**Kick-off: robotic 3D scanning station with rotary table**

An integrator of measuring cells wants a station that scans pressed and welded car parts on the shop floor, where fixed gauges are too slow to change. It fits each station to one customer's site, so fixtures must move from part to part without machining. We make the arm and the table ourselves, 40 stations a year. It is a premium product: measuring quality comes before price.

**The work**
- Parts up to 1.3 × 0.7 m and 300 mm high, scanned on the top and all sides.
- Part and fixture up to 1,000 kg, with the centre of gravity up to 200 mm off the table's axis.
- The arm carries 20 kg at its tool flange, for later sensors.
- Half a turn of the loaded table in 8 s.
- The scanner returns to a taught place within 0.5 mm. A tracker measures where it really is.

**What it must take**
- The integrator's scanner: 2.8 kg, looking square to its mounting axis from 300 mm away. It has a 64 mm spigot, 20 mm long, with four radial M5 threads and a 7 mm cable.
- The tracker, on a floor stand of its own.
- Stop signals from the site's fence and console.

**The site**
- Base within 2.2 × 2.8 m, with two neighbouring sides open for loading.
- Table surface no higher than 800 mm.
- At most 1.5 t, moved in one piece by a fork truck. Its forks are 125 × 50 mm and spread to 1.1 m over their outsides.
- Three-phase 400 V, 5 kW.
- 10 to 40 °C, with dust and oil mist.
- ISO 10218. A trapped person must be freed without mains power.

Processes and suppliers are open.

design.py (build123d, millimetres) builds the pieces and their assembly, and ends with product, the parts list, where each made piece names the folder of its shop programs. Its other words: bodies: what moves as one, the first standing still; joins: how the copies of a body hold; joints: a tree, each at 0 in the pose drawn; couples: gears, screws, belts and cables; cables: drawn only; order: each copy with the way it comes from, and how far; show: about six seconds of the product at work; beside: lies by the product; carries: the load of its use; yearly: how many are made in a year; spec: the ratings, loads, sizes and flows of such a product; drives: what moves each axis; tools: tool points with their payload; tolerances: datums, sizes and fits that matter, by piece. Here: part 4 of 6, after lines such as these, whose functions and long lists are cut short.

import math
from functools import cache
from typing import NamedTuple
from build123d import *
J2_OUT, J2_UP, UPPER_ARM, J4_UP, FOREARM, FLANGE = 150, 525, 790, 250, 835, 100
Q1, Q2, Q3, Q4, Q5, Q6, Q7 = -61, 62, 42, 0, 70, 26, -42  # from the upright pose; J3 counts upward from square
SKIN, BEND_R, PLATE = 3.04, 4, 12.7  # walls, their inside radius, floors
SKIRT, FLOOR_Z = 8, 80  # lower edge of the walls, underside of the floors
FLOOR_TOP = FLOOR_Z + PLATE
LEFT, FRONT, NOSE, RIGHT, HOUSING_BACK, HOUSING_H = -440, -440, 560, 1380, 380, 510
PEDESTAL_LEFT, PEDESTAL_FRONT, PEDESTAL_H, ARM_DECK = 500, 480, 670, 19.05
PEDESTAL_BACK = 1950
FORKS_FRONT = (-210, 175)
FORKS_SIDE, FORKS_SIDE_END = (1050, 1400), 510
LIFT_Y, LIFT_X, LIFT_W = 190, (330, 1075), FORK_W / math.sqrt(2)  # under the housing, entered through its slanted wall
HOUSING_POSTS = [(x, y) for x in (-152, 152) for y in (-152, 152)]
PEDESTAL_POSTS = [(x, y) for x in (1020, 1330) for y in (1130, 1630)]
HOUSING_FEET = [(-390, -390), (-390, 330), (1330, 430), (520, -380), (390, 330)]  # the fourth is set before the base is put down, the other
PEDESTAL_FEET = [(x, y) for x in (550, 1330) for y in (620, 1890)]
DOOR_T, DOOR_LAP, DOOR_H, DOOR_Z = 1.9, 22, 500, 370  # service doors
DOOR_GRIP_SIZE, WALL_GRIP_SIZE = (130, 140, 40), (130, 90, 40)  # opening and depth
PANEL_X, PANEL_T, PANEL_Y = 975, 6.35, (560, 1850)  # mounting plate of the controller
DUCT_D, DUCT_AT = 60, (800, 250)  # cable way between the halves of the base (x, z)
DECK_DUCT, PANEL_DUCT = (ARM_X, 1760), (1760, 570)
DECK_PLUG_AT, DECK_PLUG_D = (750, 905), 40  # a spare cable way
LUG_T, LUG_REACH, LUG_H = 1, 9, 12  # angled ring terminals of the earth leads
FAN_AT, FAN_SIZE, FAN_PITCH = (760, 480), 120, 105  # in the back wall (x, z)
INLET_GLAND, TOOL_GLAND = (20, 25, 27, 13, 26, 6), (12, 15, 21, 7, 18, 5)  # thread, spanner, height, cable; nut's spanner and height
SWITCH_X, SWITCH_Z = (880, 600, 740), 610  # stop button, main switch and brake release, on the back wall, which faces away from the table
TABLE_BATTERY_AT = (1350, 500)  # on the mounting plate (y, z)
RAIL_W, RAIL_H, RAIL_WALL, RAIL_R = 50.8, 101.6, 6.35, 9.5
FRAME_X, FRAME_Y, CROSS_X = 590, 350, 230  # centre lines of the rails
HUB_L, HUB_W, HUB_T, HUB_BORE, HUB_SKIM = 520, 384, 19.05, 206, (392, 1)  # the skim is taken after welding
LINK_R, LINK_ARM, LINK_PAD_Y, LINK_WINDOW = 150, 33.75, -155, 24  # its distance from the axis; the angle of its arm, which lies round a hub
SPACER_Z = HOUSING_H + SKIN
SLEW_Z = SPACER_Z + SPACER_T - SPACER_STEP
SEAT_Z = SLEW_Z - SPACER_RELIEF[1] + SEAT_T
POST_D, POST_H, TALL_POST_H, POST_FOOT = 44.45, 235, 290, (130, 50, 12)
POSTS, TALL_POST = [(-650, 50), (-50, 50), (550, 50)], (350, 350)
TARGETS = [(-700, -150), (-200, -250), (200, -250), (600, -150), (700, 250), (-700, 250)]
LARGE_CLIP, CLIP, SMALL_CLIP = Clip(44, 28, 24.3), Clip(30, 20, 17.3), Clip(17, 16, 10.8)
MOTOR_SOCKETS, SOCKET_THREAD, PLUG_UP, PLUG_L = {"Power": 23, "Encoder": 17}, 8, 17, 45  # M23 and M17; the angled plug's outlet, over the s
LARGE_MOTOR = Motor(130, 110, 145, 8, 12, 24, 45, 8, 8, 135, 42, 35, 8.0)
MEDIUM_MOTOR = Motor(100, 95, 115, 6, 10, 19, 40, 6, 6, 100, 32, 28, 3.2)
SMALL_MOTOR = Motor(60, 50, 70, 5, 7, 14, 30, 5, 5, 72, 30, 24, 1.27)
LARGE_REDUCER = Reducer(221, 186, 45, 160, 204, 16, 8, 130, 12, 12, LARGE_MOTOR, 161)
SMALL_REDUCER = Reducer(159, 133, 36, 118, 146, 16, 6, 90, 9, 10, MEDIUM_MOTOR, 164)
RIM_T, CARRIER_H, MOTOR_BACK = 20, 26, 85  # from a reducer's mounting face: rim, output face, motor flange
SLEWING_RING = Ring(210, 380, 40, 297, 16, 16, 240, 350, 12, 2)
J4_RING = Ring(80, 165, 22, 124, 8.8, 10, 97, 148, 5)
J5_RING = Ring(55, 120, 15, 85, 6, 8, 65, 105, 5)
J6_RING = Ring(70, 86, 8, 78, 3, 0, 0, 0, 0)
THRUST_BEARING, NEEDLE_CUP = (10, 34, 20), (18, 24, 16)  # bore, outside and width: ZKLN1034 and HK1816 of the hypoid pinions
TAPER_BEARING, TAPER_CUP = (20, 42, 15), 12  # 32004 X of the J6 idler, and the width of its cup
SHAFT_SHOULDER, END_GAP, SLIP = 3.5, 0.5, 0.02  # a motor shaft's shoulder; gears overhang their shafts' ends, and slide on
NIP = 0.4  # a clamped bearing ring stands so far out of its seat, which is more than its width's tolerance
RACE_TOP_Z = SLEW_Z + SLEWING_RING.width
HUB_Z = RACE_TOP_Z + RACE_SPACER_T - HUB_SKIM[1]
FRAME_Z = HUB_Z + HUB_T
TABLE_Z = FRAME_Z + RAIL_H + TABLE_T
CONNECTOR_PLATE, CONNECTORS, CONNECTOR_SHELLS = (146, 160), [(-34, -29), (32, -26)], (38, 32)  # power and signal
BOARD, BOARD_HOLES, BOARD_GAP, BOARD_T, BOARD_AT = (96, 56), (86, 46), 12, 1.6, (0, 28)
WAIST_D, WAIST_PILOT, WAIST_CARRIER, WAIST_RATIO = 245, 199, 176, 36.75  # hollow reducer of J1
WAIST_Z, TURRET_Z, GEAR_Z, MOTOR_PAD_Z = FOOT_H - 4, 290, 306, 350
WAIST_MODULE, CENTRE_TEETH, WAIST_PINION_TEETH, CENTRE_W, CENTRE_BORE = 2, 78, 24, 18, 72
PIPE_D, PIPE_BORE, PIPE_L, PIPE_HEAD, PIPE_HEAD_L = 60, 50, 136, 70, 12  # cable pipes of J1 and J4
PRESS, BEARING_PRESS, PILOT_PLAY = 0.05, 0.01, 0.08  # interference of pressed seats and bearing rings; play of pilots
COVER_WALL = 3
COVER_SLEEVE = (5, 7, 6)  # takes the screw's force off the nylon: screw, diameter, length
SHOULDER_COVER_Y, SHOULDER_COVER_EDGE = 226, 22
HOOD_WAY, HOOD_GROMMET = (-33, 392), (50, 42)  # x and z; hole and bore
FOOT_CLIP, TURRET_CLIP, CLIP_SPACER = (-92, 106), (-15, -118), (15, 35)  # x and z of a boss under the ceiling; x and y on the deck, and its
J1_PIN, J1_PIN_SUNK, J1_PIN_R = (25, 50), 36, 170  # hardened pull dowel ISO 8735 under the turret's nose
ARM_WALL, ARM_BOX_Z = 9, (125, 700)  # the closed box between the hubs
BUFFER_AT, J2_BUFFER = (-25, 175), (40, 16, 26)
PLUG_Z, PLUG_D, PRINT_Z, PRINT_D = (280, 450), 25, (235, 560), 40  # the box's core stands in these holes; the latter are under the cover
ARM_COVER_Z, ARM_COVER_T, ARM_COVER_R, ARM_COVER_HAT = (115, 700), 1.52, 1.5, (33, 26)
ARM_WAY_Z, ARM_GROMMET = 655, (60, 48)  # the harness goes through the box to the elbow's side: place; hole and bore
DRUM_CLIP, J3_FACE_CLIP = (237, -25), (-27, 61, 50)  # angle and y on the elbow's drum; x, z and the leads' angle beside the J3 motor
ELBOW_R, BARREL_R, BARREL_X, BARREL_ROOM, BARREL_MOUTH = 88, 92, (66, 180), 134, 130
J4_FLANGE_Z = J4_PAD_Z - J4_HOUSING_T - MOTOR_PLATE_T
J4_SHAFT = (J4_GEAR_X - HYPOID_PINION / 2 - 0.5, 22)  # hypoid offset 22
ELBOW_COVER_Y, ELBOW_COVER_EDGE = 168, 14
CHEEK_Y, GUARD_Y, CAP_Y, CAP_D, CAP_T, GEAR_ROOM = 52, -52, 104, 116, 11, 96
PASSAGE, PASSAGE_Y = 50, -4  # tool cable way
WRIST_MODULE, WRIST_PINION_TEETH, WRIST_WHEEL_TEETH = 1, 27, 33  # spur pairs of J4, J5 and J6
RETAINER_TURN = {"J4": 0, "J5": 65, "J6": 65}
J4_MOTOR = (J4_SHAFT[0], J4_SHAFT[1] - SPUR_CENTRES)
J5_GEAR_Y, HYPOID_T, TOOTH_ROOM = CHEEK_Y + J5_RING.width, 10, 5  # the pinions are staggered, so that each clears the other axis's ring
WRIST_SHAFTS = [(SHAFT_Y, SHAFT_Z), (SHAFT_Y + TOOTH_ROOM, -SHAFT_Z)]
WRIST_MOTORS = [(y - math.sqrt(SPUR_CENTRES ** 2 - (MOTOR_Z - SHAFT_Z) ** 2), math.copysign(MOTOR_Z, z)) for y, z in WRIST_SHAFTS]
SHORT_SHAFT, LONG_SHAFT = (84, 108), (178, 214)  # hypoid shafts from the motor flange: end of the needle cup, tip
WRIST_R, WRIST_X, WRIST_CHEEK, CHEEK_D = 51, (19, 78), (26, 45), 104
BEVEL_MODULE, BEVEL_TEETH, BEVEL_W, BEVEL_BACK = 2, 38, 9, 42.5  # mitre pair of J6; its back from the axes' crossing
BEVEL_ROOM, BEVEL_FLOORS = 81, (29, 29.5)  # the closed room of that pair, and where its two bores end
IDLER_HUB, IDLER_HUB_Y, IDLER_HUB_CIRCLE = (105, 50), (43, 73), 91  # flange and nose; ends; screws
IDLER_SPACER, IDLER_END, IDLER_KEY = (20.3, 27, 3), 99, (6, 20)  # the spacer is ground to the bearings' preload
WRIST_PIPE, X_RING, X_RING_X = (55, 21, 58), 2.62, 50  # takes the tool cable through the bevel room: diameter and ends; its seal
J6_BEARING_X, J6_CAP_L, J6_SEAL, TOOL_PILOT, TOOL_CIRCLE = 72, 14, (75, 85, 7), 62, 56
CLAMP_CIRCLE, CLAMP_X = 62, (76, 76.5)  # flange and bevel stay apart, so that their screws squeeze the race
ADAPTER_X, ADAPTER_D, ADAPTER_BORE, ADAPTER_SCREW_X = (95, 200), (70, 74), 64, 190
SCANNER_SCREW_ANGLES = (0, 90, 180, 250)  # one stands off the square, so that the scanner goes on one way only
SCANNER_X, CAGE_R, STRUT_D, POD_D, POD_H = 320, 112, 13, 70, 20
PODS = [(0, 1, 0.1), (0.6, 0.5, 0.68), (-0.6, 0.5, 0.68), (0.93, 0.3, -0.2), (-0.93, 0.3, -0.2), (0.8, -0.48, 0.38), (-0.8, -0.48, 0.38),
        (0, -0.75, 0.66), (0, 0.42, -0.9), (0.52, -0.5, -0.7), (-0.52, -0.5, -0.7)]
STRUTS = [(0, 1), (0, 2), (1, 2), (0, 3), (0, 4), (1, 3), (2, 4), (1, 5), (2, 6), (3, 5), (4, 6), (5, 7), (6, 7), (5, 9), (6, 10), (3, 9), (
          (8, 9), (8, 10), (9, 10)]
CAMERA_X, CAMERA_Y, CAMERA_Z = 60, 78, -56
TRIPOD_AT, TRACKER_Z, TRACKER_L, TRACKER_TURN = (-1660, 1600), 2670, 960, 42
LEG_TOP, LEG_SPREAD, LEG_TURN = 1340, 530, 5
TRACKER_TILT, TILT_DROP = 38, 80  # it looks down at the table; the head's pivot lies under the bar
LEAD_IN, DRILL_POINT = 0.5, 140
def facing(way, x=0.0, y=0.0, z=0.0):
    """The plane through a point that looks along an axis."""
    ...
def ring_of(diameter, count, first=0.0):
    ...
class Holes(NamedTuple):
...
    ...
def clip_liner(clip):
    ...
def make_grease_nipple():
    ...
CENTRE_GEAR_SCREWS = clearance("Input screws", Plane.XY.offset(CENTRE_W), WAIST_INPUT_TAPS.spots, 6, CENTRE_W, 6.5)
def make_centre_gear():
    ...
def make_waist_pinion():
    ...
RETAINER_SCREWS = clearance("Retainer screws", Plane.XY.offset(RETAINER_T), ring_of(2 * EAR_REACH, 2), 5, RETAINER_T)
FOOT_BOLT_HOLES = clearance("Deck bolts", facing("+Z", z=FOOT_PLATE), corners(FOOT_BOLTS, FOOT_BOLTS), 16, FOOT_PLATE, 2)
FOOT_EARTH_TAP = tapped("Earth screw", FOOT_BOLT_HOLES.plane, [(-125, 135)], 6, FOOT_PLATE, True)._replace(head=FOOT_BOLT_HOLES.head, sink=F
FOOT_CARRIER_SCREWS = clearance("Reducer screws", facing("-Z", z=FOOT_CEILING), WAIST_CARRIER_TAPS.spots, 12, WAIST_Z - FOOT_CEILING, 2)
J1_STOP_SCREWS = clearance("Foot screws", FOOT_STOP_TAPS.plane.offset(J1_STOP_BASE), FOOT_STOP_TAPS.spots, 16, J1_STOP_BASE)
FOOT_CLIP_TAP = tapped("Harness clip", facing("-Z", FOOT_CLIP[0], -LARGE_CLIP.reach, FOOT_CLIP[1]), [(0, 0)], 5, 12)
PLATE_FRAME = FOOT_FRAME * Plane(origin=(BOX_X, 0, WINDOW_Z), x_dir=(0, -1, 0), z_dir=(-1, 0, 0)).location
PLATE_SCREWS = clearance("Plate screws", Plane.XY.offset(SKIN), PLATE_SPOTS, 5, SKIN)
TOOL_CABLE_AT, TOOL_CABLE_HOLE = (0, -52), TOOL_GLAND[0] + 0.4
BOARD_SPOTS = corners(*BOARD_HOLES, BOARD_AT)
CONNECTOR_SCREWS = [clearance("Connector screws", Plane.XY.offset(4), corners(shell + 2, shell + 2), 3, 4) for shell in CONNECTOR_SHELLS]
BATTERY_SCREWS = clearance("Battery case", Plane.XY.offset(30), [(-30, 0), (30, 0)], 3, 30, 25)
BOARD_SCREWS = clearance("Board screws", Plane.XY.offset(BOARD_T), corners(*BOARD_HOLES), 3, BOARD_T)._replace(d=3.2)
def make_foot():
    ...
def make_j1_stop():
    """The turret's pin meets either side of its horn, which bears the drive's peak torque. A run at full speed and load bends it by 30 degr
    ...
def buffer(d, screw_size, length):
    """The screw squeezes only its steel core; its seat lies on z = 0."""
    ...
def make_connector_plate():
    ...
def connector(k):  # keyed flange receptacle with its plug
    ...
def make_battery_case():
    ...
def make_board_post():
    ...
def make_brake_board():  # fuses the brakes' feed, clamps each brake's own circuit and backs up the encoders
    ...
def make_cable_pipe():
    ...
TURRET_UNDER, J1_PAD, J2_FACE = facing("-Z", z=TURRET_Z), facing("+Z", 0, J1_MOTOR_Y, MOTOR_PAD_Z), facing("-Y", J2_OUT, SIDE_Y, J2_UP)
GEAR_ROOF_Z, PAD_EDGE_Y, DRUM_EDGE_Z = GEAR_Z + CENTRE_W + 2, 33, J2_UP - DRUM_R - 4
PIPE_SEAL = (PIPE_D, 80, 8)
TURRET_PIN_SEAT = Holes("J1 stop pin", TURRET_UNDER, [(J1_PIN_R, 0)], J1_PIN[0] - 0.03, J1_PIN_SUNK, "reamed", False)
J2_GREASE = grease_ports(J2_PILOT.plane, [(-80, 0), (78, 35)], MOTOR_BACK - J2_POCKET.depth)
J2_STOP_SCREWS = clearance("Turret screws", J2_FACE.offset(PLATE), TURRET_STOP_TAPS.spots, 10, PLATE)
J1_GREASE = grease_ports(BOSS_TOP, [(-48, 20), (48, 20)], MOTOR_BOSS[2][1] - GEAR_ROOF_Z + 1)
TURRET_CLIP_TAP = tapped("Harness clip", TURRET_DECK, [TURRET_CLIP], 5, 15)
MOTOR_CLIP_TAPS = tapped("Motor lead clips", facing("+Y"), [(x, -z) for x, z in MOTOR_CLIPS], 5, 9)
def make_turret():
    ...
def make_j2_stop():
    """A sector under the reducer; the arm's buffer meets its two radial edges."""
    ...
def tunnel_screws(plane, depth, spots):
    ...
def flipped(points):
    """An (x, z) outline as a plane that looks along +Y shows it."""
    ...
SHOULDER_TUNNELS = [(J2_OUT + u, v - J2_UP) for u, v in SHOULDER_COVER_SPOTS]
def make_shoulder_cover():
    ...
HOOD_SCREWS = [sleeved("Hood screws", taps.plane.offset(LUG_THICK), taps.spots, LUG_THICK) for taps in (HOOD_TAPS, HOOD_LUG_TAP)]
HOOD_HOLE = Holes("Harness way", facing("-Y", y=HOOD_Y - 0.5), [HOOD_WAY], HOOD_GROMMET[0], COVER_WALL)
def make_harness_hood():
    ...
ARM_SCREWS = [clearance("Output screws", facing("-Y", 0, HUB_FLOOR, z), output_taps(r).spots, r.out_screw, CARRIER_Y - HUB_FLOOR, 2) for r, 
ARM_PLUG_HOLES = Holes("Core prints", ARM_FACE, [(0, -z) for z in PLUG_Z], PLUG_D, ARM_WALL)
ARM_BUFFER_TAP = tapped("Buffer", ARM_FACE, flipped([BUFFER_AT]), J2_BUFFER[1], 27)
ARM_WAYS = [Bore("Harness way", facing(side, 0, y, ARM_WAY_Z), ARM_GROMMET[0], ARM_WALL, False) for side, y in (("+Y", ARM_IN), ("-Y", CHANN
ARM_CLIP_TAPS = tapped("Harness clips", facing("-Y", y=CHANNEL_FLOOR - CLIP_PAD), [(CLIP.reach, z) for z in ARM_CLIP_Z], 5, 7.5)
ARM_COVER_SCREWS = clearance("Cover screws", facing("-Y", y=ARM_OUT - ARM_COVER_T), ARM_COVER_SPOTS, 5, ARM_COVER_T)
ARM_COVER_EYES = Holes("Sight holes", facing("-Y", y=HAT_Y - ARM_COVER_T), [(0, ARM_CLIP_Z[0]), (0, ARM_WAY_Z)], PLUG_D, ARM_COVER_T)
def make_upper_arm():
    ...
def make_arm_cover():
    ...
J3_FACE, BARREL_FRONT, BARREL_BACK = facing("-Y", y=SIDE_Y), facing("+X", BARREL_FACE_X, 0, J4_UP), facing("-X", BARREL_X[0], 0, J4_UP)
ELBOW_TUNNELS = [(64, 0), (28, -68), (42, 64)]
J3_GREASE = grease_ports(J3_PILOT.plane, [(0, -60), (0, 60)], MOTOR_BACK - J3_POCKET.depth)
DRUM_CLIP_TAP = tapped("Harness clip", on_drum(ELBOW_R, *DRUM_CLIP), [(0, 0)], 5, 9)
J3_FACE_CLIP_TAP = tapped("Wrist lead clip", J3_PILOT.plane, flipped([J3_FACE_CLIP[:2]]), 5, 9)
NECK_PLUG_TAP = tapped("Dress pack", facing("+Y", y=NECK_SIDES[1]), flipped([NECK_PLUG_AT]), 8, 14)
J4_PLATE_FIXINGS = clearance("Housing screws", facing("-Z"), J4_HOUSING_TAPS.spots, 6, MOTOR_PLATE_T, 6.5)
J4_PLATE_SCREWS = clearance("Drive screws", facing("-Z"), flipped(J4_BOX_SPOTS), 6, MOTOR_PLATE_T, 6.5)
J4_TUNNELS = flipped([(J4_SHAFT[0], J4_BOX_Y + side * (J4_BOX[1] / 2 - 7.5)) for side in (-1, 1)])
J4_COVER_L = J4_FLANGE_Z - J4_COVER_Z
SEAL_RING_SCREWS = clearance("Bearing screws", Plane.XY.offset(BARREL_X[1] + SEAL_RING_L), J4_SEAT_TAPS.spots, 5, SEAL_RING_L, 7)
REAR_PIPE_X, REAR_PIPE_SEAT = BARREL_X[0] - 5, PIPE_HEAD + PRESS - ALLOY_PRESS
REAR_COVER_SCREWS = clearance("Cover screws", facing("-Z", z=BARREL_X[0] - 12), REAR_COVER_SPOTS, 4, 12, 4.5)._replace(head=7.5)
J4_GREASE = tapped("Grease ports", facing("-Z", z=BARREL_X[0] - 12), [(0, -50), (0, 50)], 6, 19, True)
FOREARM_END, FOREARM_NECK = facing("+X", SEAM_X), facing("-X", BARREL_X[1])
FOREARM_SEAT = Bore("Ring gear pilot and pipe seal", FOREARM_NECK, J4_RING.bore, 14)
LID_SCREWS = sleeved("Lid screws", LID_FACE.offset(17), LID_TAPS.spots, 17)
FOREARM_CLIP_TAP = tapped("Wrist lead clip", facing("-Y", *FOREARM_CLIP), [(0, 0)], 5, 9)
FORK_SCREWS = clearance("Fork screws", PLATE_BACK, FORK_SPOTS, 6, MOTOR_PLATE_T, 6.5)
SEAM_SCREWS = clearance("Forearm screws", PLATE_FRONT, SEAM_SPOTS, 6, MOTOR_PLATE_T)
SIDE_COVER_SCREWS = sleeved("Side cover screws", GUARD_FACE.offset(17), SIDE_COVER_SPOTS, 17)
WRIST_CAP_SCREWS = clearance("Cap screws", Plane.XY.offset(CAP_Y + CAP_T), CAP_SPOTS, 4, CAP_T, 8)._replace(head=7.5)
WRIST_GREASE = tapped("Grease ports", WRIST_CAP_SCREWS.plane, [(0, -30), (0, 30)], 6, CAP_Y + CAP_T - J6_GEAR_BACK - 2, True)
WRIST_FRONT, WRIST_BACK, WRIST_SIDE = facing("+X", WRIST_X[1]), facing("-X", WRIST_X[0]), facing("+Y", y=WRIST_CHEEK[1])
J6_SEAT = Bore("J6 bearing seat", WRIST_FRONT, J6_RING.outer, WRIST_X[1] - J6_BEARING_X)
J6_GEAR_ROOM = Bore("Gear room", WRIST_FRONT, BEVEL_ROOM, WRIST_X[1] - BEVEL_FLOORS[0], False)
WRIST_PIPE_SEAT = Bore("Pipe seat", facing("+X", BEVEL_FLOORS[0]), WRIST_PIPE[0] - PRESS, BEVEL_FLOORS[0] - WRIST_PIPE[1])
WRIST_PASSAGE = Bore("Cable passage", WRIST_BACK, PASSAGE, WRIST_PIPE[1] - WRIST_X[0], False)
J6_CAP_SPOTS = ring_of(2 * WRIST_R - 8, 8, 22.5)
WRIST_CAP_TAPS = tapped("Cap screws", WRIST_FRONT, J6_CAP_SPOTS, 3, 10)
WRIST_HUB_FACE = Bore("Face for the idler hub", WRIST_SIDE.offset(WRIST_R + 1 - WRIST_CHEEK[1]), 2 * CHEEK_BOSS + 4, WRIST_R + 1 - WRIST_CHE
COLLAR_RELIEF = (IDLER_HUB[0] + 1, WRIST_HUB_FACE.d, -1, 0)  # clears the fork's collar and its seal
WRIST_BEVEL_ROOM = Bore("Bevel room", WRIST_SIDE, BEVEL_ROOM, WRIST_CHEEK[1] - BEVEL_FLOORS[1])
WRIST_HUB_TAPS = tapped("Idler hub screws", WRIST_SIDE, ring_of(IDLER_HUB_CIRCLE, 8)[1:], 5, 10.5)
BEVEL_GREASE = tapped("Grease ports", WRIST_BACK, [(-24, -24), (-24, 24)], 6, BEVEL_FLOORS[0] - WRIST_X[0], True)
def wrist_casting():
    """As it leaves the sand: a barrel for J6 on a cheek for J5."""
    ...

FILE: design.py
def make_wrist_body():
    with BuildPart() as body:
        add(wrist_casting())
        add(block(WRIST_X[1], 100, -60, 80, -60, 60), mode=Mode.SUBTRACT)
        add(block(-60, WRIST_X[0], -60, WRIST_CHEEK[0], -60, 60), mode=Mode.SUBTRACT)
        cut(J6_SEAT, J6_GEAR_ROOM, WRIST_PIPE_SEAT, WRIST_PASSAGE, WRIST_CAP_TAPS, WRIST_HUB_FACE, WRIST_BEVEL_ROOM, WRIST_HUB_TAPS, BEVEL_GREASE)
        add(turned(tube(*COLLAR_RELIEF), WRIST_SIDE), mode=Mode.SUBTRACT)
    return body.part


WRIST_PIPE_SHAPE = [(PASSAGE / 2, WRIST_PIPE[1]), (WRIST_PIPE[0] / 2, WRIST_PIPE[1], LEAD_IN), (WRIST_PIPE[0] / 2, WRIST_PIPE[2], 1.2), (PASSAGE / 2, WRIST_PIPE[2], LEAD_IN)]


def make_wrist_pipe():
    return turned_piece(WRIST_PIPE_SHAPE)


# The hub carries the wrist in the J5 bearing, and the idler's two cups stand back to back on the shoulder in its bore.
CUP_SEAT, CUP_SHOULDER = (TAPER_BEARING[1] - BEARING_PRESS) / 2, (CONE_Y[0] + TAPER_BEARING[2], CONE_Y[1] - TAPER_BEARING[2])
IDLER_HUB_SHAPE = [(CUP_SEAT, IDLER_HUB_Y[0], LEAD_IN), ((BEVEL_ROOM - PILOT_PLAY) / 2, IDLER_HUB_Y[0], LEAD_IN), ((BEVEL_ROOM - PILOT_PLAY) / 2, WRIST_CHEEK[1]), (IDLER_HUB[0] / 2, WRIST_CHEEK[1], 0.3),
                   (IDLER_HUB[0] / 2, CHEEK_Y - 1, 0.8), (39, CHEEK_Y - 1), (39, CHEEK_Y), ((J5_RING.bore - SLIP) / 2, CHEEK_Y), ((J5_RING.bore - SLIP) / 2, J5_GEAR_Y - 1, LEAD_IN),
                   ((IDLER_HUB[1] - SLIP) / 2, J5_GEAR_Y - 1), ((IDLER_HUB[1] - SLIP) / 2, IDLER_HUB_Y[1], LEAD_IN), (CUP_SEAT, IDLER_HUB_Y[1], LEAD_IN),
                   (CUP_SEAT, CUP_SHOULDER[1]), (18, CUP_SHOULDER[1]), (18, CUP_SHOULDER[0]), (CUP_SEAT, CUP_SHOULDER[0])]
IDLER_HUB_SCREWS = clearance("Wrist body screws", Plane.XY.offset(CHEEK_Y - 1), WRIST_HUB_TAPS.spots, 5, CHEEK_Y - 1 - WRIST_CHEEK[1], 3)._replace(head=10)
IDLER_HUB_TAPS = tapped("J5 ring gear screws", Plane.XY.offset(CHEEK_Y), J5_GEAR_SCREWS.spots, 5, CHEEK_Y - IDLER_HUB_Y[0], True)


def make_idler_hub():
    return turned_piece(IDLER_HUB_SHAPE, IDLER_HUB_SCREWS, IDLER_HUB_TAPS)


def make_idler_spacer():
    return turned_piece(tube(*IDLER_SPACER[:2], 0, IDLER_SPACER[2]))


J6_RACE_END, J6_CAP_END = J6_BEARING_X + J6_RING.width, WRIST_X[1] + J6_CAP_L
J6_CAP = [(40, J6_RACE_END), (J6_RING.outer / 2 + SLIP, J6_RACE_END), (J6_RING.outer / 2 + SLIP, WRIST_X[1] + NIP, 0.3), (WRIST_R, WRIST_X[1] + NIP, 0.3), (WRIST_R, J6_CAP_END, 0.3),
          (J6_SEAL[1] / 2, J6_CAP_END, LEAD_IN), (J6_SEAL[1] / 2, J6_CAP_END - J6_SEAL[2]), (40, J6_CAP_END - J6_SEAL[2])]
J6_CAP_SCREWS = clearance("Cap screws", Plane.XY.offset(J6_CAP_END), J6_CAP_SPOTS, 3, J6_CAP_L, 6)._replace(head=6)
# Hollow tool flange: 50 bore, 62 pilot, eight M4 and a 4 pin hole on a 56 circle
TOOL_FLANGE = [(PASSAGE / 2, CLAMP_X[1], LEAD_IN), (J6_RING.bore / 2 - 0.005, CLAMP_X[1], LEAD_IN), (J6_RING.bore / 2 - 0.005, J6_RACE_END), (J6_SEAL[0] / 2, J6_RACE_END, 0.3), (J6_SEAL[0] / 2, ADAPTER_X[0] - 0.5, 1),
               (TOOL_PILOT / 2 - 0.01, ADAPTER_X[0] - 0.5), (TOOL_PILOT / 2 - 0.01, FLANGE, 0.3), (PASSAGE / 2, FLANGE, 0.3)]
CLAMP_SCREWS = clearance("Bevel screws", Plane.XY.offset(FLANGE), CLAMP_SPOTS, 4, FLANGE - CLAMP_X[1], 12)._replace(head=7.5)
CLAMP_PIN = Holes("Bevel dowel", facing("-Z", z=CLAMP_X[1]), flipped(CLAMP_PIN_AT), 3.98, 6, "reamed", False)
TOOL_TAPS = tapped("Tool screws", Plane.XY.offset(FLANGE), ring_of(TOOL_CIRCLE, 8, 22.5), 4, 8)
TOOL_PIN = Holes("Tool pin", Plane.XY.offset(FLANGE), [(0, TOOL_CIRCLE / 2)], 3.98, 6, "reamed", False)
ADAPTER = [(TOOL_PILOT / 2, ADAPTER_X[0], LEAD_IN), (ADAPTER_D[0] / 2, ADAPTER_X[0], LEAD_IN), (ADAPTER_D[0] / 2, 150), (ADAPTER_D[1] / 2, 178), (ADAPTER_D[1] / 2, ADAPTER_X[1], 1), (ADAPTER_BORE / 2, ADAPTER_X[1], LEAD_IN),
           (ADAPTER_BORE / 2, FLANGE + 6), (22, FLANGE + 6, LEAD_IN), (22, FLANGE, LEAD_IN), (TOOL_PILOT / 2, FLANGE)]
ADAPTER_SCREWS = clearance("Flange screws", Plane.XY.offset(FLANGE + 6), TOOL_TAPS.spots, 4, 6)
ADAPTER_PIN = Holes("Tool pin", Plane.XY.offset(FLANGE + 6), TOOL_PIN.spots, 4.03, 6, "reamed")
ADAPTER_SIDE_SCREWS = [clearance("Scanner screws", radial(ADAPTER_D[1] / 2, angle, ADAPTER_SCREW_X), [(0, 0)], 5, 7) for angle in SCANNER_SCREW_ANGLES]


def make_j6_cap():
    return turned_piece(J6_CAP, J6_CAP_SCREWS)


def make_tool_flange():
    return turned_piece(TOOL_FLANGE, TOOL_TAPS, TOOL_PIN, CLAMP_SCREWS, CLAMP_PIN)


def make_scanner_adapter():
    return turned_piece(ADAPTER, ADAPTER_SCREWS, ADAPTER_PIN, *ADAPTER_SIDE_SCREWS)


# ================================================================ scanner and tracker, bought complete
POD_WAYS = [Vector(*way).normalized() for way in PODS]
POD_SEAT = CAGE_R + 13
SCANNER_NECK = SCANNER_X - ADAPTER_X[1]
SCANNER_TAPS = [tapped("Adapter screws", radial(ADAPTER_BORE / 2, 90 - angle, SCANNER_X - ADAPTER_SCREW_X), [(0, 0)], 5, 10, True) for angle in SCANNER_SCREW_ANGLES]


def make_scanner_body():
    """Stem, camera head and strut cage; z points to the flange and +y to the part."""
    spigot = ADAPTER_BORE / 2 - 0.03
    with BuildPart() as body:
        add(turned([(0, -70), (26, -70), (22, 0), (26, 40), (42, 70), (42, 100), (ADAPTER_D[1] / 2, SCANNER_NECK), (spigot, SCANNER_NECK), (spigot, SCANNER_NECK + 20, 1), (12, SCANNER_NECK + 20),
                    (12, SCANNER_NECK + 5), (0, SCANNER_NECK + 5)]))
        add(prism(outline([(-82, 56, 8), (-66, 0, 20), (-26, -32, 15), (26, -32, 15), (66, 0, 20), (82, 56, 8)]), Plane.XY.offset(CAMERA_Z - 22), 44))
        for x, d in ((-CAMERA_X, 40), (CAMERA_X, 40), (0, 38)):
            add(rod((x, 30, CAMERA_Z), (x, CAMERA_Y, CAMERA_Z), d))
        for way in POD_WAYS:
            add(rod(way * (CAGE_R - 14), way * POD_SEAT, 30))
        for a, b in STRUTS:
            run = (POD_WAYS[b] - POD_WAYS[a]).normalized() * 11
            add(rod(POD_WAYS[a] * (CAGE_R + 3) + run, POD_WAYS[b] * (CAGE_R + 3) - run, STRUT_D))
        for k, z in ((0, 0), (1, 60), (2, 60), (7, 60), (8, -60)):
            add(rod((0, 0, z), POD_WAYS[k] * (CAGE_R - 8), STRUT_D - 1))
        cut(*SCANNER_TAPS)
    return body.part


POD_FACETS, TARGET_D = 10, 12


def make_target_pod():
    """A spoked wheel with a window in each facet and a solid hub."""
    with BuildPart() as pod:
        with BuildSketch():
            RegularPolygon(POD_D / 2 - 1, POD_FACETS, major_radius=False, rotation=180 / POD_FACETS)
            Circle(POD_D / 2 - 6, mode=Mode.SUBTRACT)
        extrude(amount=POD_H)
        with BuildSketch():
            Circle(9)
            with PolarLocations(18, 5):
                Rectangle(25, 4)
        extrude(amount=3)
        Cylinder(9, POD_H - 4, align=(Align.CENTER, Align.CENTER, Align.MIN))
        for k in range(POD_FACETS):
            way = Vector(1, 0, 0).rotate(Axis.Z, 360 * k / POD_FACETS)
            add(rod(way * (POD_D / 2 - 8) + Vector(0, 0, POD_H / 2 + 1), way * POD_D + Vector(0, 0, POD_H / 2 + 1), TARGET_D), mode=Mode.SUBTRACT)
    return pod.part


def make_pod_targets():
    """The reflectors that fill a pod's windows, on their carrier ring."""
    with BuildPart() as targets:
        add(turned(tube(POD_D - 15, POD_D - 12, POD_H / 2 - 1, POD_H / 2 + 3)))
        for k in range(POD_FACETS):
            way = Vector(1, 0, 0).rotate(Axis.Z, 360 * k / POD_FACETS)
            add(rod(way * (POD_D / 2 - 6.8) + Vector(0, 0, POD_H / 2 + 1), way * (POD_D / 2 - 1) + Vector(0, 0, POD_H / 2 + 1), TARGET_D))
    return targets.part


def make_scanner_lens():
    return turned([(0, 0), (19, 0), (19, 5, 1), (13, 5), (13, 2), (0, 3.5)])


def make_laser_window():
    with BuildPart() as window:
        with BuildSketch():
            RegularPolygon(19, 6)
        extrude(amount=5, taper=15)
        cut(Holes("Laser ports", Plane.XY.offset(5), ring_of(14, 3, 90), 9, 2))
    return window.part


def make_tripod():
    """Column, three braced legs, and the yoke and axle of its head."""
    pivot = TRACKER_Z - TILT_DROP
    with BuildPart() as stand:
        add(turned([(0, 800), (34, 800), (34, 1280), (48, 1280), (48, 1380), (36, 1380), (36, 1450), (44, 1450), (44, 1490), (30, 1490), (30, pivot - 130), (40, pivot - 110), (40, pivot - 85), (0, pivot - 85)]))
        with Locations(Pos(0, 0, pivot) * Rot(0, 0, TRACKER_TURN)):
            add([prism(outline([(-12, -85), (12, -85), (12, 12, 11), (-12, 12, 11)]), facing("+X", x), 12) for x in (-34, 22)])
            add(rod((-34, 0, 0), (34, 0, 0), 12))
        for k in range(3):
            way = Vector(1, 0, 0).rotate(Axis.Z, LEG_TURN + 120 * k)
            knee = 36 + (LEG_SPREAD - 36) * (LEG_TOP - 860) / (LEG_TOP - 25)
            add(rod(way * 36 + Vector(0, 0, LEG_TOP), way * LEG_SPREAD + Vector(0, 0, 25), 52))
            add(rod(way * 20 + Vector(0, 0, 860), way * knee + Vector(0, 0, 860), 34))
            add(rod(way * LEG_SPREAD, way * LEG_SPREAD + Vector(0, 0, 45), 76))
        add(rod((0, 0, 1410), (75, 0, 1410), 26))
    return stand.part


def make_tripod_head():
    """The tilting plate with its stud, drawn about the tracker's middle."""
    _, y, z = Vector(0, 0, -TILT_DROP).rotate(Axis.X, -TRACKER_TILT)
    with BuildPart() as head:
        add(block(-60, 60, y - 14, 30, -48, -42))
        add(prism(outline([(y - 14, -48), (y - 14, z - 14, 12), (y + 14, z - 14, 12), (y + 30, -48)]), facing("+X", -22), 44))
        add(rod((0, 0, -42), (0, 0, -30), 10))
        add(rod((-22, y, z), (22, y, z), 12.05), mode=Mode.SUBTRACT)
    return head.part


def make_tracker():
    """Camera bar; its two cameras look along -y."""
    end = TRACKER_L / 2 - 50
    with BuildPart() as bar:
        add(rod((-end, 0, 0), (end, 0, 0), 62))
        with BuildSketch(facing("+X", -130)):
            RectangleRounded(110, 84, 26)
        extrude(amount=260)
        for side in (-1, 1):
            add(turned([(0, -50), (44, -50, 10), (54, 40), (54, 66, 3), (0, 66)], facing("-Y", side * end)))
            add(turned([(0, 0), (42, 0), (42, 90), (31.5, 130), (0, 130)], facing("-X" if side > 0 else "+X", side * end)))
        cut(Holes("Tripod thread", facing("-Z", z=-42), [(0, 0)], 10, 14))
    return bar.part


def make_tracker_lens():
    return turned([(0, 0), (46, 0), (46, 4, 1), (22, 4), (22, 1.5), (0, 3)])


# ================================================================ places
HERE = Location()
SEAT, SLEW, FLIP = Pos(0, 0, SEAT_Z), Pos(0, 0, SLEW_Z), Rot(180, 0, 0)
HUB, TOP = TABLE * Pos(0, 0, HUB_Z), TABLE * Pos(0, 0, TABLE_Z)
RAILS = TABLE * Pos(0, 0, FRAME_Z + RAIL_H / 2)
LINK = TABLE * Pos(0, 0, SEAT_Z + CARRIER_H)
POST_FEET = [TOP * Pos(x, y) for x, y in [*POSTS, TALL_POST]]
POST_TOPS = [at * Pos(0, 0, TALL_POST_H if at is POST_FEET[-1] else POST_H) for at in POST_FEET]
J2_CASE, J3_CASE = TURRET * J2_FACE.location, ELBOW * J3_FACE.location
J4_DRIVE, WRIST_DRIVE = ELBOW * Pos(0, 0, J4_FLANGE_Z), FORE * FOREARM_END.location
J4_AXIS = ELBOW * Pos(0, 0, J4_UP) * ALONG_X
J4_BEARING_Z = BARREL_X[1] - J4_RING.width
J5_AXIS, IDLER = FORE * Pos(FOREARM, 0, 0) * ALONG_Y, WRIST * ALONG_Y
J5_BEARING = J5_AXIS * Pos(0, 0, J5_GEAR_Y) * Rot(180, 0, 0)
CENTRE_GEAR_AT = TURRET * Rot(0, 0, 90)
WAIST_PINION_TURN = -90 + 180 / WAIST_PINION_TEETH
BOARD_FRAME = PLATE_FRAME * Pos(*BOARD_AT, -BOARD_GAP) * Rot(180, 0, 0)
CONNECTOR_PLACES = [PLATE_FRAME * Pos(x, y, SKIN) for x, y in CONNECTORS]
BATTERY_PLACES = [PLATE_FRAME * Pos(*BOARD_AT, SKIN), facing("-X", PANEL_X, *TABLE_BATTERY_AT).location]
SWITCH_PLACES = [facing("+Y", x, PEDESTAL_BACK, SWITCH_Z).location for x in SWITCH_X]
FAN_PLACE = facing("-Y", FAN_AT[0], PEDESTAL_BACK - SKIN, FAN_AT[1]).location
FORK_COVERS = [plane.location for plane in FORK_OPENINGS]
CABINET_PLACES = {name: [Plane(origin=(PANEL_X, y, z), x_dir=(0, -1, 0), z_dir=(-1, 0, 0)).location for y, z in places] for name, (_, places) in CABINET.items()}
POD_PLACES = [SCANNER * Plane(origin=way * POD_SEAT, z_dir=way).location for way in POD_WAYS]
SPUR_STAGES = {"J4": (J4_DRIVE, J4_MOTOR, J4_SHAFT), "J5": (WRIST_DRIVE, WRIST_MOTORS[0], WRIST_SHAFTS[0]), "J6": (WRIST_DRIVE, WRIST_MOTORS[1], WRIST_SHAFTS[1])}
MESH_TURN = {axis: math.degrees(math.atan2(s[1] - m[1], s[0] - m[0])) for axis, (_, m, s) in SPUR_STAGES.items()}
SHAFTS = {axis: frame * Pos(*s) * Rot(0, 0, MESH_TURN[axis] + 180 + 180 / WRIST_WHEEL_TEETH) for axis, (frame, _, s) in SPUR_STAGES.items()}
JOURNALS = {"J4": SHORT_SHAFT[0], "J5": LONG_SHAFT[0], "J6": LONG_SHAFT[0]}
NEEDLE_CUPS = [at * Pos(0, 0, JOURNALS[axis] - NEEDLE_CUP[2]) for axis, at in SHAFTS.items()]
CONES = [IDLER * Pos(0, 0, CONE_Y[0]), IDLER * Pos(0, 0, CONE_Y[1]) * FLIP]
IDLER_BEVEL = IDLER * Rot(0, 0, 180 / BEVEL_TEETH - Q6)
BEHIND = Pos(0, 0, -MOTOR_BACK)
# Each motor: its size's name, its size, the place of its flange, the turn of its rotor, the body that carries it
MOTORS = {"J1": ("Large", LARGE_MOTOR, TURRET * J1_PAD.location * Rot(0, 180, 0), 180 - WAIST_PINION_TURN, "turret"),
          "J2": ("Large", LARGE_MOTOR, J2_CASE * BEHIND, 0, "turret"),
          "J3": ("Medium", MEDIUM_MOTOR, J3_CASE * BEHIND, 0, "elbow"),
          "J7": ("Medium", MEDIUM_MOTOR, SEAT * BEHIND * Rot(0, 0, 180), 180, "base"),
          **{axis: ("Small", SMALL_MOTOR, frame * Pos(*m), MESH_TURN[axis], "elbow" if axis == "J4" else "forearm") for axis, (frame, m, _) in SPUR_STAGES.items()}}
ROTORS = {axis: at * Rot(0, 0, turn) for axis, (_, _, at, turn, _) in MOTORS.items()}
PLUGS = {axis: [at * mouth.location * Rot(0, 0, 180 if axis == "J7" else 0) for mouth in motor_sockets(m)] for axis, (_, m, at, _, _) in MOTORS.items() if m is not SMALL_MOTOR}
PINION_ENDS = {axis: ROTORS[axis] * Pos(0, 0, MOTORS[axis][1].shaft_l + END_GAP) for axis in ("J1", *SHAFTS)}
RETAINERS = [frame * Pos(*s, REAR_BEARING_Z) * Rot(0, 0, RETAINER_TURN[axis]) * FLIP for axis, (frame, _, s) in SPUR_STAGES.items()]


def heads(frames, *patterns):
    """Where the heads of a pattern's screws bear."""
    frames = frames if isinstance(frames, list) else [frames]
    return [frame * holes.plane.location * Pos(u, v, -holes.sink) for frame in frames for holes in patterns for u, v in holes.spots]


def raised(places, by):
    return [at * Pos(0, 0, by) for at in places]


GREASED = {"J1": (TURRET, J1_GREASE[0], "turret"), "J2": (TURRET, J2_GREASE[0], "turret"), "J3": (ELBOW, J3_GREASE[0], "elbow"), "J4": (J4_AXIS, J4_GREASE, "elbow"),
           "J5": (J5_AXIS, WRIST_GREASE, "forearm"), "J6": (WRIST, BEVEL_GREASE, "wrist"), "J7": (SEAT, SEAT_GREASE[0], "base")}  # J6's hypoid pair shares J5's room
NIPPLES, VENTS = zip(*(heads(frame, ports) for frame, ports, _ in GREASED.values()))
COVERS = {"Shoulder cover": ("turret", heads(TURRET, tunnel_screws(facing("+Y"), SHOULDER_COVER_Y, SHOULDER_TUNNELS))), "Harness hood": ("turret", heads(TURRET, *HOOD_SCREWS)),
          "Elbow cover": ("elbow", heads(ELBOW, tunnel_screws(facing("+Y"), ELBOW_COVER_Y, ELBOW_TUNNELS))), "J4 motor cover": ("elbow", heads(J4_DRIVE, tunnel_screws(facing("-Z"), J4_COVER_L, J4_TUNNELS))),
          "Wrist side cover": ("forearm", heads(FORE, SIDE_COVER_SCREWS)), "Forearm lid": ("forearm", heads(FORE, LID_SCREWS))}
SLEEVE_COVERS, SLEEVE_BODIES, SLEEVES = zip(*((cover, body, at) for cover, (body, places) in COVERS.items() for at in places))
# Each size of clip, with the body and the place of each copy. The harness is gripped on both sides of J1, J2, J3 and J4.
CLIPS = {"Clip": (CLIP, [*(("upper arm", at) for at in heads(UPPER, ARM_CLIP_TAPS)), ("elbow", heads(ELBOW, DRUM_CLIP_TAP)[0]), ("turret", raised(heads(TURRET, TURRET_CLIP_TAP), CLIP_SPACER[1])[0])]),
         "Large clip": (LARGE_CLIP, [("base", heads(FOOT_FRAME, FOOT_CLIP_TAP)[0] * Rot(0, 0, 90))]),
         "Small clip": (SMALL_CLIP, [*(("turret", at * Rot(0, 0, turn)) for at, turn in zip(heads(TURRET, MOTOR_CLIP_TAPS), (0, -90))),
                                     ("elbow", heads(ELBOW, J3_FACE_CLIP_TAP)[0] * Rot(0, 0, 90 - J3_FACE_CLIP[2])), ("forearm", heads(FORE, FOREARM_CLIP_TAP)[0] * Rot(0, 0, 90))])}
CLIP_PLACES = {name: [at for _, at in places] for name, (_, places) in CLIPS.items()}
SEATED_CLIPS = [(name, k, *place) for name, (_, places) in CLIPS.items() for k, place in enumerate(places, 1) if (name, k) != ("Clip", 5)]

BUFFER = heads(UPPER, ARM_BUFFER_TAP)[0]
DOOR_SCREWS = heads(HERE, *(door.screws() for door in DOORS.values()))
HANGERS = heads(HERE, *(door.hangers() for door in DOORS.values()))
CLINCH_NUTS = [at * FLIP for at in raised(heads(HERE, *(door.nuts() for door in DOORS.values()), SWITCH_HOLES), -SKIN)]
STUDS = [at * FLIP for at in heads(HERE, *(door.stud() for door in DOORS.values()))]
EARTHS = heads(HERE, PANEL_EARTH_TAPS, HOUSING_EARTH_TAPS) + heads(FOOT_FRAME, FOOT_EARTH_TAP)
LUGS = EARTHS + raised(STUDS, DOOR_T)
TOOL_GLAND_PLACE = PLATE_FRAME * Pos(*TOOL_CABLE_AT, SKIN)

# Every screw of arm and table goes in with medium threadlocker; joint faces and screws of the gear rooms get sealant.
CAP, BUTTON = "ISO4762", "ISO7380"
SCREWS = {  # standard, thread, length, body or one for each, places
    "Bracket screw": (BUTTON, 6, 20, "base", heads(HERE, BRACKET_HOLES)),
    "Fork cover screw": (BUTTON, 6, 16, "base", heads(FORK_COVERS, FORK_COVER_SCREWS)),
    "Base joint screw": (CAP, 12, 30, "base", heads(HERE, JOINT_HOLES)),
    "Door screw": (BUTTON, 5, 8, "base", DOOR_SCREWS),
    "Cabinet screw": (CAP, 6, 10, "base", heads(HERE, PANEL_TAPS._replace(sink=-EAR_T))),
    "Earth screw": (CAP, 6, 8, "base", raised(EARTHS, LUG_T)),
    "Switch box screw": (CAP, 5, 16, "base", heads(SWITCH_PLACES, SWITCH_BOX_SCREWS)),
    "Fan screw": (BUTTON, 4, 35, "base", heads(HERE, FAN_HOLES)),
    "Bed screw": (CAP, 12, 40, "base", heads(Pos(0, 0, SPACER_Z), SPACER_SCREWS)),
    "Slewing ring screw": (CAP, 12, 45, "base", heads(SLEW, SLEW_OUTER_SCREWS)),
    "Table seat screw": (CAP, 8, 30, "base", heads(SEAT, SEAT_HOLES)),
    "J7 rim screw": (CAP, 6, 25, "base", heads(SEAT, rim_screws(SMALL_REDUCER))),
    "J7 output screw": (CAP, 10, 30, "table", heads(LINK, LINK_OUTPUT_SCREWS)),
    "Link screw": (CAP, 12, 30, "table", heads(LINK, LINK_SCREWS)),
    "Hub screw": (CAP, 12, 40, "table", heads(HUB, HUB_SCREWS)),
    "Table top screw": (CAP, 6, 16, "table", heads(TOP, TOP_SCREWS)),
    "Post screw": (CAP, 8, 20, "table", heads(POST_FEET, POST_SCREW)),
    "Post foot screw": (CAP, 8, 25, "table", heads(POST_FEET, POST_FOOT_SCREWS)),
    "Magnet screw": (CAP, 6, 20, "table", POST_TOPS),
    "Foot bolt": (CAP, 16, 40, "base", heads(FOOT_FRAME, FOOT_BOLT_HOLES)),
    "J1 carrier screw": (CAP, 12, 50, "base", heads(FOOT_FRAME, FOOT_CARRIER_SCREWS)),
    "J1 stop screw": (CAP, 16, 45, "base", heads(FOOT_FRAME, J1_STOP_SCREWS)),
    "J2 stop screw": (CAP, 10, 30, "turret", heads(TURRET, J2_STOP_SCREWS)),
    "J2 buffer screw": (CAP, J2_BUFFER[1], 50, "upper arm", raised([BUFFER], J2_BUFFER[2])),
    "Connector plate screw": (BUTTON, 5, 12, "base", heads(PLATE_FRAME, PLATE_SCREWS)),
    "Connector screw": (CAP, 3, 8, "base", [at for pair in zip(CONNECTOR_PLACES, CONNECTOR_SCREWS) for at in heads(*pair)]),
    "Battery case screw": (CAP, 3, 8, "base", heads(BATTERY_PLACES, BATTERY_SCREWS)),
    "Board screw": (CAP, 3, 6, "base", heads(BOARD_FRAME, BOARD_SCREWS)),
    "J1 case screw": (CAP, 10, 50, "turret", heads(TURRET, WAIST_CASE_SCREWS)),
    "Centre gear screw": (CAP, 6, 20, "J1 input", heads(CENTRE_GEAR_AT * Pos(0, 0, GEAR_Z), CENTRE_GEAR_SCREWS)),
    "J2 rim screw": (CAP, 8, 30, "turret", heads(J2_CASE, rim_screws(LARGE_REDUCER))),
    "Waist pinion screw": (BUTTON, 8, 16, "J1 rotor", raised([PINION_ENDS["J1"]], SKIN)),
    "Large draw bolt": (CAP, 8, DRAW_BOLT_L, "J2 rotor", heads(J2_CASE, draw_bolt(LARGE_REDUCER))),
    "Small draw bolt": (CAP, 6, DRAW_BOLT_L, ["J3 rotor", "J7 rotor"], heads([J3_CASE, SEAT], draw_bolt(SMALL_REDUCER))),
    "Wrist pinion screw": (BUTTON, 5, 12, [f"{axis} rotor" for axis in SHAFTS], raised([PINION_ENDS[axis] for axis in SHAFTS], SKIN)),
    "Retainer screw": (BUTTON, 5, 16, [MOTORS[axis][4] for axis in SHAFTS for _ in RETAINER_SCREWS.spots], heads(RETAINERS, RETAINER_SCREWS)),
    "Idler screw": (BUTTON, 8, 16, "J6 idler", [IDLER * Pos(0, 0, IDLER_WASHER_Y + SKIN)]),
    "Grease vent screw": (BUTTON, 6, 6, [body for *_, body in GREASED.values()], VENTS),
    "Cover screw": (BUTTON, 5, 12, SLEEVE_BODIES, SLEEVES),
    "Clip screw": (BUTTON, 5, 8, [body for *_, body, _ in SEATED_CLIPS], heads([at for *_, at in SEATED_CLIPS], CLIP_SCREW)),
    "Spacer screw": (BUTTON, 5, 50, "turret", heads(CLIP_PLACES["Clip"][-1], CLIP_SCREW)),
    "Blanking screw": (BUTTON, 8, 10, "elbow", heads(ELBOW, NECK_PLUG_TAP)),
    "J2 output screw": (CAP, 12, 45, "upper arm", heads(UPPER, ARM_SCREWS[0])),
    "J3 output screw": (CAP, 10, 40, "upper arm", heads(UPPER, ARM_SCREWS[1])),
    "Arm cover screw": (BUTTON, 5, 10, "upper arm", heads(UPPER, ARM_COVER_SCREWS)),
    "J3 rim screw": (CAP, 6, 25, "elbow", heads(J3_CASE, rim_screws(SMALL_REDUCER))),
    "J4 bearing screw": (CAP, 5, 45, "elbow", heads(J4_AXIS, SEAL_RING_SCREWS)),
    "Rear cover screw": (CAP, 4, 16, "elbow", heads(J4_AXIS, REAR_COVER_SCREWS)),
    "J4 drive screw": (CAP, 6, 65, "elbow", heads(J4_DRIVE, J4_PLATE_SCREWS)),
    "J4 plate screw": (CAP, 6, 20, "elbow", heads(J4_DRIVE, J4_PLATE_FIXINGS)),
    "J4 gear screw": (CAP, 5, 40, "forearm", heads(FORE * ALONG_X, J4_GEAR_SCREWS)),
    "Fork screw": (CAP, 6, 20, "forearm", heads(FORE, FORK_SCREWS)),
    "Seam screw": (CAP, 6, 30, "forearm", heads(FORE, SEAM_SCREWS)),
    "J5 bearing screw": (CAP, 5, 16, "forearm", heads(J5_BEARING, J5_OUTER_SCREWS)),
    "Wrist cap screw": (CAP, 4, 12, "forearm", heads(J5_AXIS, WRIST_CAP_SCREWS)),
    "J5 gear screw": (CAP, 5, 25, "wrist", heads(IDLER, J5_GEAR_SCREWS)),
    "Idler hub screw": (BUTTON, 5, 12, "wrist", heads(IDLER, IDLER_HUB_SCREWS)),
    "J6 cap screw": (CAP, 3, 16, "wrist", heads(WRIST * ALONG_X, J6_CAP_SCREWS)),
    "Flange screw": (CAP, 4, 20, "flange", heads(TOOL * ALONG_X, CLAMP_SCREWS)),
    "Adapter screw": (CAP, 4, 12, "flange", heads(TOOL * ALONG_X, ADAPTER_SCREWS)),
    "Scanner screw": (BUTTON, 5, 12, "flange", heads(TOOL * ALONG_X, *ADAPTER_SIDE_SCREWS)),
    **{f"{axis} motor screw": (CAP, m.screw, {8: 25, 6: 20, 5: 16}[m.screw], body, heads(at, motor_screws(m))) for axis, (_, m, at, _, body) in MOTORS.items()},
}


def screws(name):
    standard, d, length, _, places = SCREWS[name]
    return [at * screw(standard, d, length) for at in places]


def motor_parts(size, make):
    return [(ROTORS[axis] if make is motor_rotor else at) * make(m) for axis, (name, m, at, _, _) in MOTORS.items() if name == size]


def copies(places, piece):
    return [at * piece for at in places]


if __name__ == "__main__":
    assembly = Compound(children=[
        HERE * make_housing_floor(),  # Housing floor-1
        *copies([Pos(x, y, FLOOR_TOP) for x, y in HOUSING_POSTS], make_housing_post()),  # Housing post
        HERE * make_housing_deck(),  # Housing deck-1
        HERE * make_joint_plate(),  # Joint plate-1
        HERE * make_housing_front(),  # Housing front-1
        HERE * make_housing_side(),  # Housing side-1
        *copies([Pos(x, FRONT + SKIN) for x in FORKS_FRONT] + [Pos(FORKS_SIDE_END, y) * Rot(0, 0, -90) for y in FORKS_SIDE], make_fork_channel()),  # Fork channel
        Pos(LIFT_X[0], LIFT_Y) * Rot(0, 0, -90) * make_lifting_channel(),  # Lifting channel-1
        *copies(FORK_COVERS, make_fork_cover()),  # Fork cover
        HERE * make_anchor_bracket(),  # Anchor bracket-1
        HERE * make_pedestal_floor(),  # Pedestal floor-1
        *copies([Pos(x, y, FLOOR_TOP) for x, y in PEDESTAL_POSTS], make_pedestal_post()),  # Pedestal post
        HERE * make_mounting_plate(),  # Mounting plate-1
        HERE * make_joint_backing(),  # Joint backing-1
        HERE * make_pedestal_deck(),  # Pedestal deck-1
        HERE * make_pedestal_shell(),  # Pedestal shell-1
        HERE * make_door_frame(),  # Door frame-1
        HERE * make_wide_door(),  # Wide door-1
        HERE * make_narrow_door(),  # Narrow door-1
        HERE * make_hatch(),  # Hatch-1
        *copies(CLINCH_NUTS, make_clinch_nut()),  # Clinch nut
        *copies(HANGERS, make_door_hanger()),  # Door hanger
        DOOR_GRIP_PLANE.location * recessed_grip(DOOR_GRIP_SIZE, DOOR_T),  # Door grip-1
        *copies([plane.location for plane in WALL_GRIP_PLANES], recessed_grip(WALL_GRIP_SIZE, SKIN)),  # Wall grip
        *copies(STUDS, make_earth_stud()),  # Earth stud
        *copies(LUGS, make_earth_lug()),  # Earth lug
        *copies(raised(STUDS, DOOR_T + LUG_T), nut(6)),  # Earth nut
        *copies([Pos(x, y) for x, y in HOUSING_FEET + PEDESTAL_FEET], make_levelling_foot()),  # Levelling foot
        *copies([Pos(x, y, FLOOR_Z - NUTS[16][1]) for x, y in HOUSING_FEET + PEDESTAL_FEET], nut(16)),  # Lock nut
        *copies([Pos(x, y, FLOOR_TOP) for x, y in HOUSING_FEET + PEDESTAL_FEET], nut(16)),  # Weld nut
        *copies(CABINET_PLACES["Servo amplifier"], cabinet_unit("Servo amplifier")),  # Servo amplifier
        *copies(CABINET_PLACES["Table amplifier"], cabinet_unit("Table amplifier")),  # Table amplifier
        *copies(CABINET_PLACES["Robot controller"], cabinet_unit("Robot controller")),  # Robot controller
        *copies(CABINET_PLACES["Power supply"], cabinet_unit("Power supply")),  # Power supply
        *copies(CABINET_PLACES["Contactor"], cabinet_unit("Contactor")),  # Contactor
        *copies(CABINET_PLACES["Safety relay"], cabinet_unit("Safety relay")),  # Safety relay
        *copies(CABINET_PLACES["Scanner interface"], cabinet_unit("Scanner interface")),  # Scanner interface
        *copies(CABINET_PLACES["Braking resistor"], cabinet_unit("Braking resistor")),  # Braking resistor
        *copies(CABINET_PLACES["Release battery"], cabinet_unit("Release battery")),  # Release battery
        SWITCH_PLACES[0] * make_switch_box(),  # Stop box-1
        SWITCH_PLACES[0] * make_stop_button(),  # Stop button-1
        SWITCH_PLACES[1] * make_switch_box(),  # Isolator box-1
        SWITCH_PLACES[1] * make_isolator_handle(),  # Isolator handle-1
        SWITCH_PLACES[2] * make_switch_box(),  # Release box-1
        SWITCH_PLACES[2] * make_release_selector(),  # Release selector-1
        SWITCH_PLACES[2] * make_release_button(),  # Release button-1
        FAN_PLACE * make_fan(),  # Fan-1
        *copies([at * Pos(0, 0, -SKIN - FAN_SCREWS.depth) * FLIP for at in heads(HERE, FAN_HOLES)], make_fan_nut()),  # Fan nut
        *copies(heads(HERE, INLET_HOLES), cable_gland(*INLET_GLAND)),  # Inlet gland
        *copies(raised(heads(HERE, INLET_HOLES), -SKIN - INLET_GLAND[5]), hexagon_nut(INLET_GLAND[0], *INLET_GLAND[4:])),  # Inlet gland nut
        *copies(SWITCH_PLACES, grommet(SWITCH_WAYS.d, 34, SKIN)),  # Switch grommet
        Pos(*DECK_DUCT, PEDESTAL_H) * grommet(DUCT_D, 48, ARM_DECK),  # Deck grommet-1
        Pos(*DECK_PLUG_AT, PEDESTAL_H) * grommet(DECK_PLUG_D, 0, ARM_DECK),  # Deck plug-1
        heads(HERE, PANEL_WAY)[0] * grommet(DUCT_D, 48, PANEL_T),  # Panel grommet-1
        facing("+Y", DUCT_AT[0], PEDESTAL_FRONT + SKIN + PLATE, DUCT_AT[1]).location * grommet(DUCT_D, 48, DUCT.depth),  # Duct grommet-1
        # table
        SEAT * make_table_seat(),  # Table seat-1
        *copies(raised(PAD_PLACES, HOUSING_H), make_bed_shim()),  # Bed shim
        Pos(0, 0, SPACER_Z) * make_ring_spacer(),  # Ring spacer-1
        SLEW * outer_race(SLEWING_RING, SLEW_OUTER_SCREWS),  # Slewing ring outer race-1
        TABLE * SLEW * inner_race(SLEWING_RING, SLEW_INNER_TAPS),  # Slewing ring inner race-1
        *copies([J3_CASE, SEAT], reducer_case(SMALL_REDUCER)),  # Small reducer case
        *copies([UPPER * Pos(0, 0, UPPER_ARM) * J3_FACE.location, TABLE * SEAT], reducer_carrier(SMALL_REDUCER)),  # Small reducer carrier
        *copies([J3_CASE, SEAT], reducer_input(SMALL_REDUCER)),  # Small reducer input gear
        *copies(raised([J3_CASE, SEAT], SEAL_Z), o_ring(SMALL_REDUCER.body)),  # Small reducer O-ring
        TABLE * Pos(0, 0, RACE_TOP_Z) * make_race_spacer(),  # Race spacer-1
        LINK * make_torque_link(),  # Torque link-1
        HUB * Pos(LINK_R, LINK_PAD_Y, HUB_T) * Rot(0, 0, 90) * make_bed_shim(),  # Link shim-1
        HUB * make_table_hub(),  # Table hub-1
        *copies([RAILS * Rot(0, 0, turn) * Pos(0, FRAME_Y) for turn in (0, 180)], make_side_rail()),  # Side rail
        *copies([RAILS * Rot(0, 0, turn) * Pos(0, FRAME_X) for turn in (90, 270)], make_end_rail()),  # End rail
        *copies([RAILS * Pos(side * CROSS_X, 0) * Rot(0, 0, 90) for side in (-1, 1)], make_cross_rail()),  # Cross rail
        TOP * make_table_top(),  # Table top-1
        *copies(POST_FEET, make_post_foot()),  # Post foot
        *copies([at * Pos(0, 0, POST_FOOT[2]) for at in POST_FEET[:-1]], make_post()),  # Post
        POST_FEET[-1] * Pos(0, 0, POST_FOOT[2]) * make_tall_post(),  # Tall post-1
        *copies(POST_TOPS, make_post_magnet()),  # Post magnet
        *copies([TOP * Pos(x, y) for x, y in TARGETS], make_table_target()),  # Table target
        TOP * Pos(0, POSTS[0][1], POST_H) * make_workpiece(),  # Workpiece-1
        # foot and J1
        FOOT_FRAME * make_foot(),  # Foot-1
        FOOT_FRAME * make_j1_stop(),  # J1 stop-1
        *copies([FOOT_FRAME * Pos(0, 0, WAIST_Z - PIPE_HEAD_L), J4_AXIS * Pos(0, 0, REAR_PIPE_X)], make_cable_pipe()),  # Cable pipe
        PLATE_FRAME * make_connector_plate(),  # Connector plate-1
        CONNECTOR_PLACES[0] * connector(0),  # Power connector-1
        CONNECTOR_PLACES[1] * connector(1),  # Signal connector-1
        *copies(BATTERY_PLACES, make_battery_case()),  # Battery case
        TOOL_GLAND_PLACE * cable_gland(*TOOL_GLAND),  # Tool cable gland-1
        TOOL_GLAND_PLACE * Pos(0, 0, -SKIN - TOOL_GLAND[5]) * hexagon_nut(TOOL_GLAND[0], *TOOL_GLAND[4:]),  # Tool cable gland nut-1
        *copies([PLATE_FRAME * Pos(x, y) * Rot(180, 0, 0) for x, y in BOARD_SPOTS], make_board_post()),  # Board post
        BOARD_FRAME * make_brake_board(),  # Brake board-1
        FOOT_FRAME * make_waist_carrier(),  # J1 reducer carrier-1
        TURRET * make_waist_case(),  # J1 reducer case-1
        TURRET * Pos(0, 0, WAIST_SEAL_Z) * o_ring(WAIST_PILOT),  # J1 reducer O-ring-1
        CENTRE_GEAR_AT * make_waist_input(),  # J1 reducer input-1
        CENTRE_GEAR_AT * Pos(0, 0, GEAR_Z) * make_centre_gear(),  # Centre gear-1
        PINION_ENDS["J1"] * FLIP * make_waist_pinion(),  # Waist pinion-1
        PINION_ENDS["J1"] * make_waist_washer(),  # Waist washer-1
        *copies([TURRET * Pos(0, 0, GEAR_ROOF_Z + PIPE_SEAL[2]) * Rot(180, 0, 0), FORE * FOREARM_NECK.location * Pos(0, 0, -FOREARM_SEAT.depth)], shaft_seal(*PIPE_SEAL)),  # Pipe seal
        # turret and J2
        TURRET * make_turret(),  # Turret-1
        heads(TURRET, TURRET_PIN_SEAT)[0] * Pos(0, 0, -J1_PIN_SUNK) * dowel(*J1_PIN),  # J1 stop pin-1
        TURRET * make_j2_stop(),  # J2 stop-1
        *motor_parts("Large", motor_stator),  # Large motor stator
        *motor_parts("Large", motor_rotor),  # Large motor rotor
        *motor_parts("Large", motor_brake),  # Large motor brake
        *motor_parts("Large", motor_encoder),  # Large motor encoder
        *copies([power for power, _ in PLUGS.values()], motor_plug(MOTOR_SOCKETS["Power"])),  # Power plug
        *copies([signal for _, signal in PLUGS.values()], motor_plug(MOTOR_SOCKETS["Encoder"])),  # Encoder plug
        J2_CASE * reducer_case(LARGE_REDUCER),  # Large reducer case-1
        UPPER * J3_FACE.location * reducer_carrier(LARGE_REDUCER),  # Large reducer carrier-1
        J2_CASE * reducer_input(LARGE_REDUCER),  # Large reducer input gear-1
        J2_CASE * Pos(0, 0, SEAL_Z) * o_ring(LARGE_REDUCER.body),  # Large reducer O-ring-1
        *copies(NIPPLES, make_grease_nipple()),  # Grease nipple
        TURRET * make_shoulder_cover(),  # Shoulder cover-1
        TURRET * make_harness_hood(),  # Harness hood-1
        heads(TURRET, HOOD_HOLE)[0] * grommet(*HOOD_GROMMET, COVER_WALL),  # Hood grommet-1
        *copies(SLEEVES, sleeve(*COVER_SLEEVE)),  # Cover sleeve
        # upper arm
        UPPER * make_upper_arm(),  # Upper arm-1
        UPPER * make_arm_cover(),  # Arm cover-1
        BUFFER * buffer(*J2_BUFFER),  # Buffer-1
        *copies(heads(UPPER, ARM_PLUG_HOLES), grommet(PLUG_D, 0, ARM_WALL)),  # Arm plug
        *copies(heads(UPPER, ARM_COVER_EYES), grommet(PLUG_D, 0, ARM_COVER_T)),  # Cover plug

        *copies([UPPER * bore.plane.location for bore in ARM_WAYS], grommet(*ARM_GROMMET, ARM_WALL)),  # Arm grommet
        *copies(CLIP_PLACES["Clip"], clip_band(CLIP)),  # Clip band
        *copies(CLIP_PLACES["Clip"], clip_liner(CLIP)),  # Clip liner
        *copies(CLIP_PLACES["Large clip"], clip_band(LARGE_CLIP)),  # Large clip band
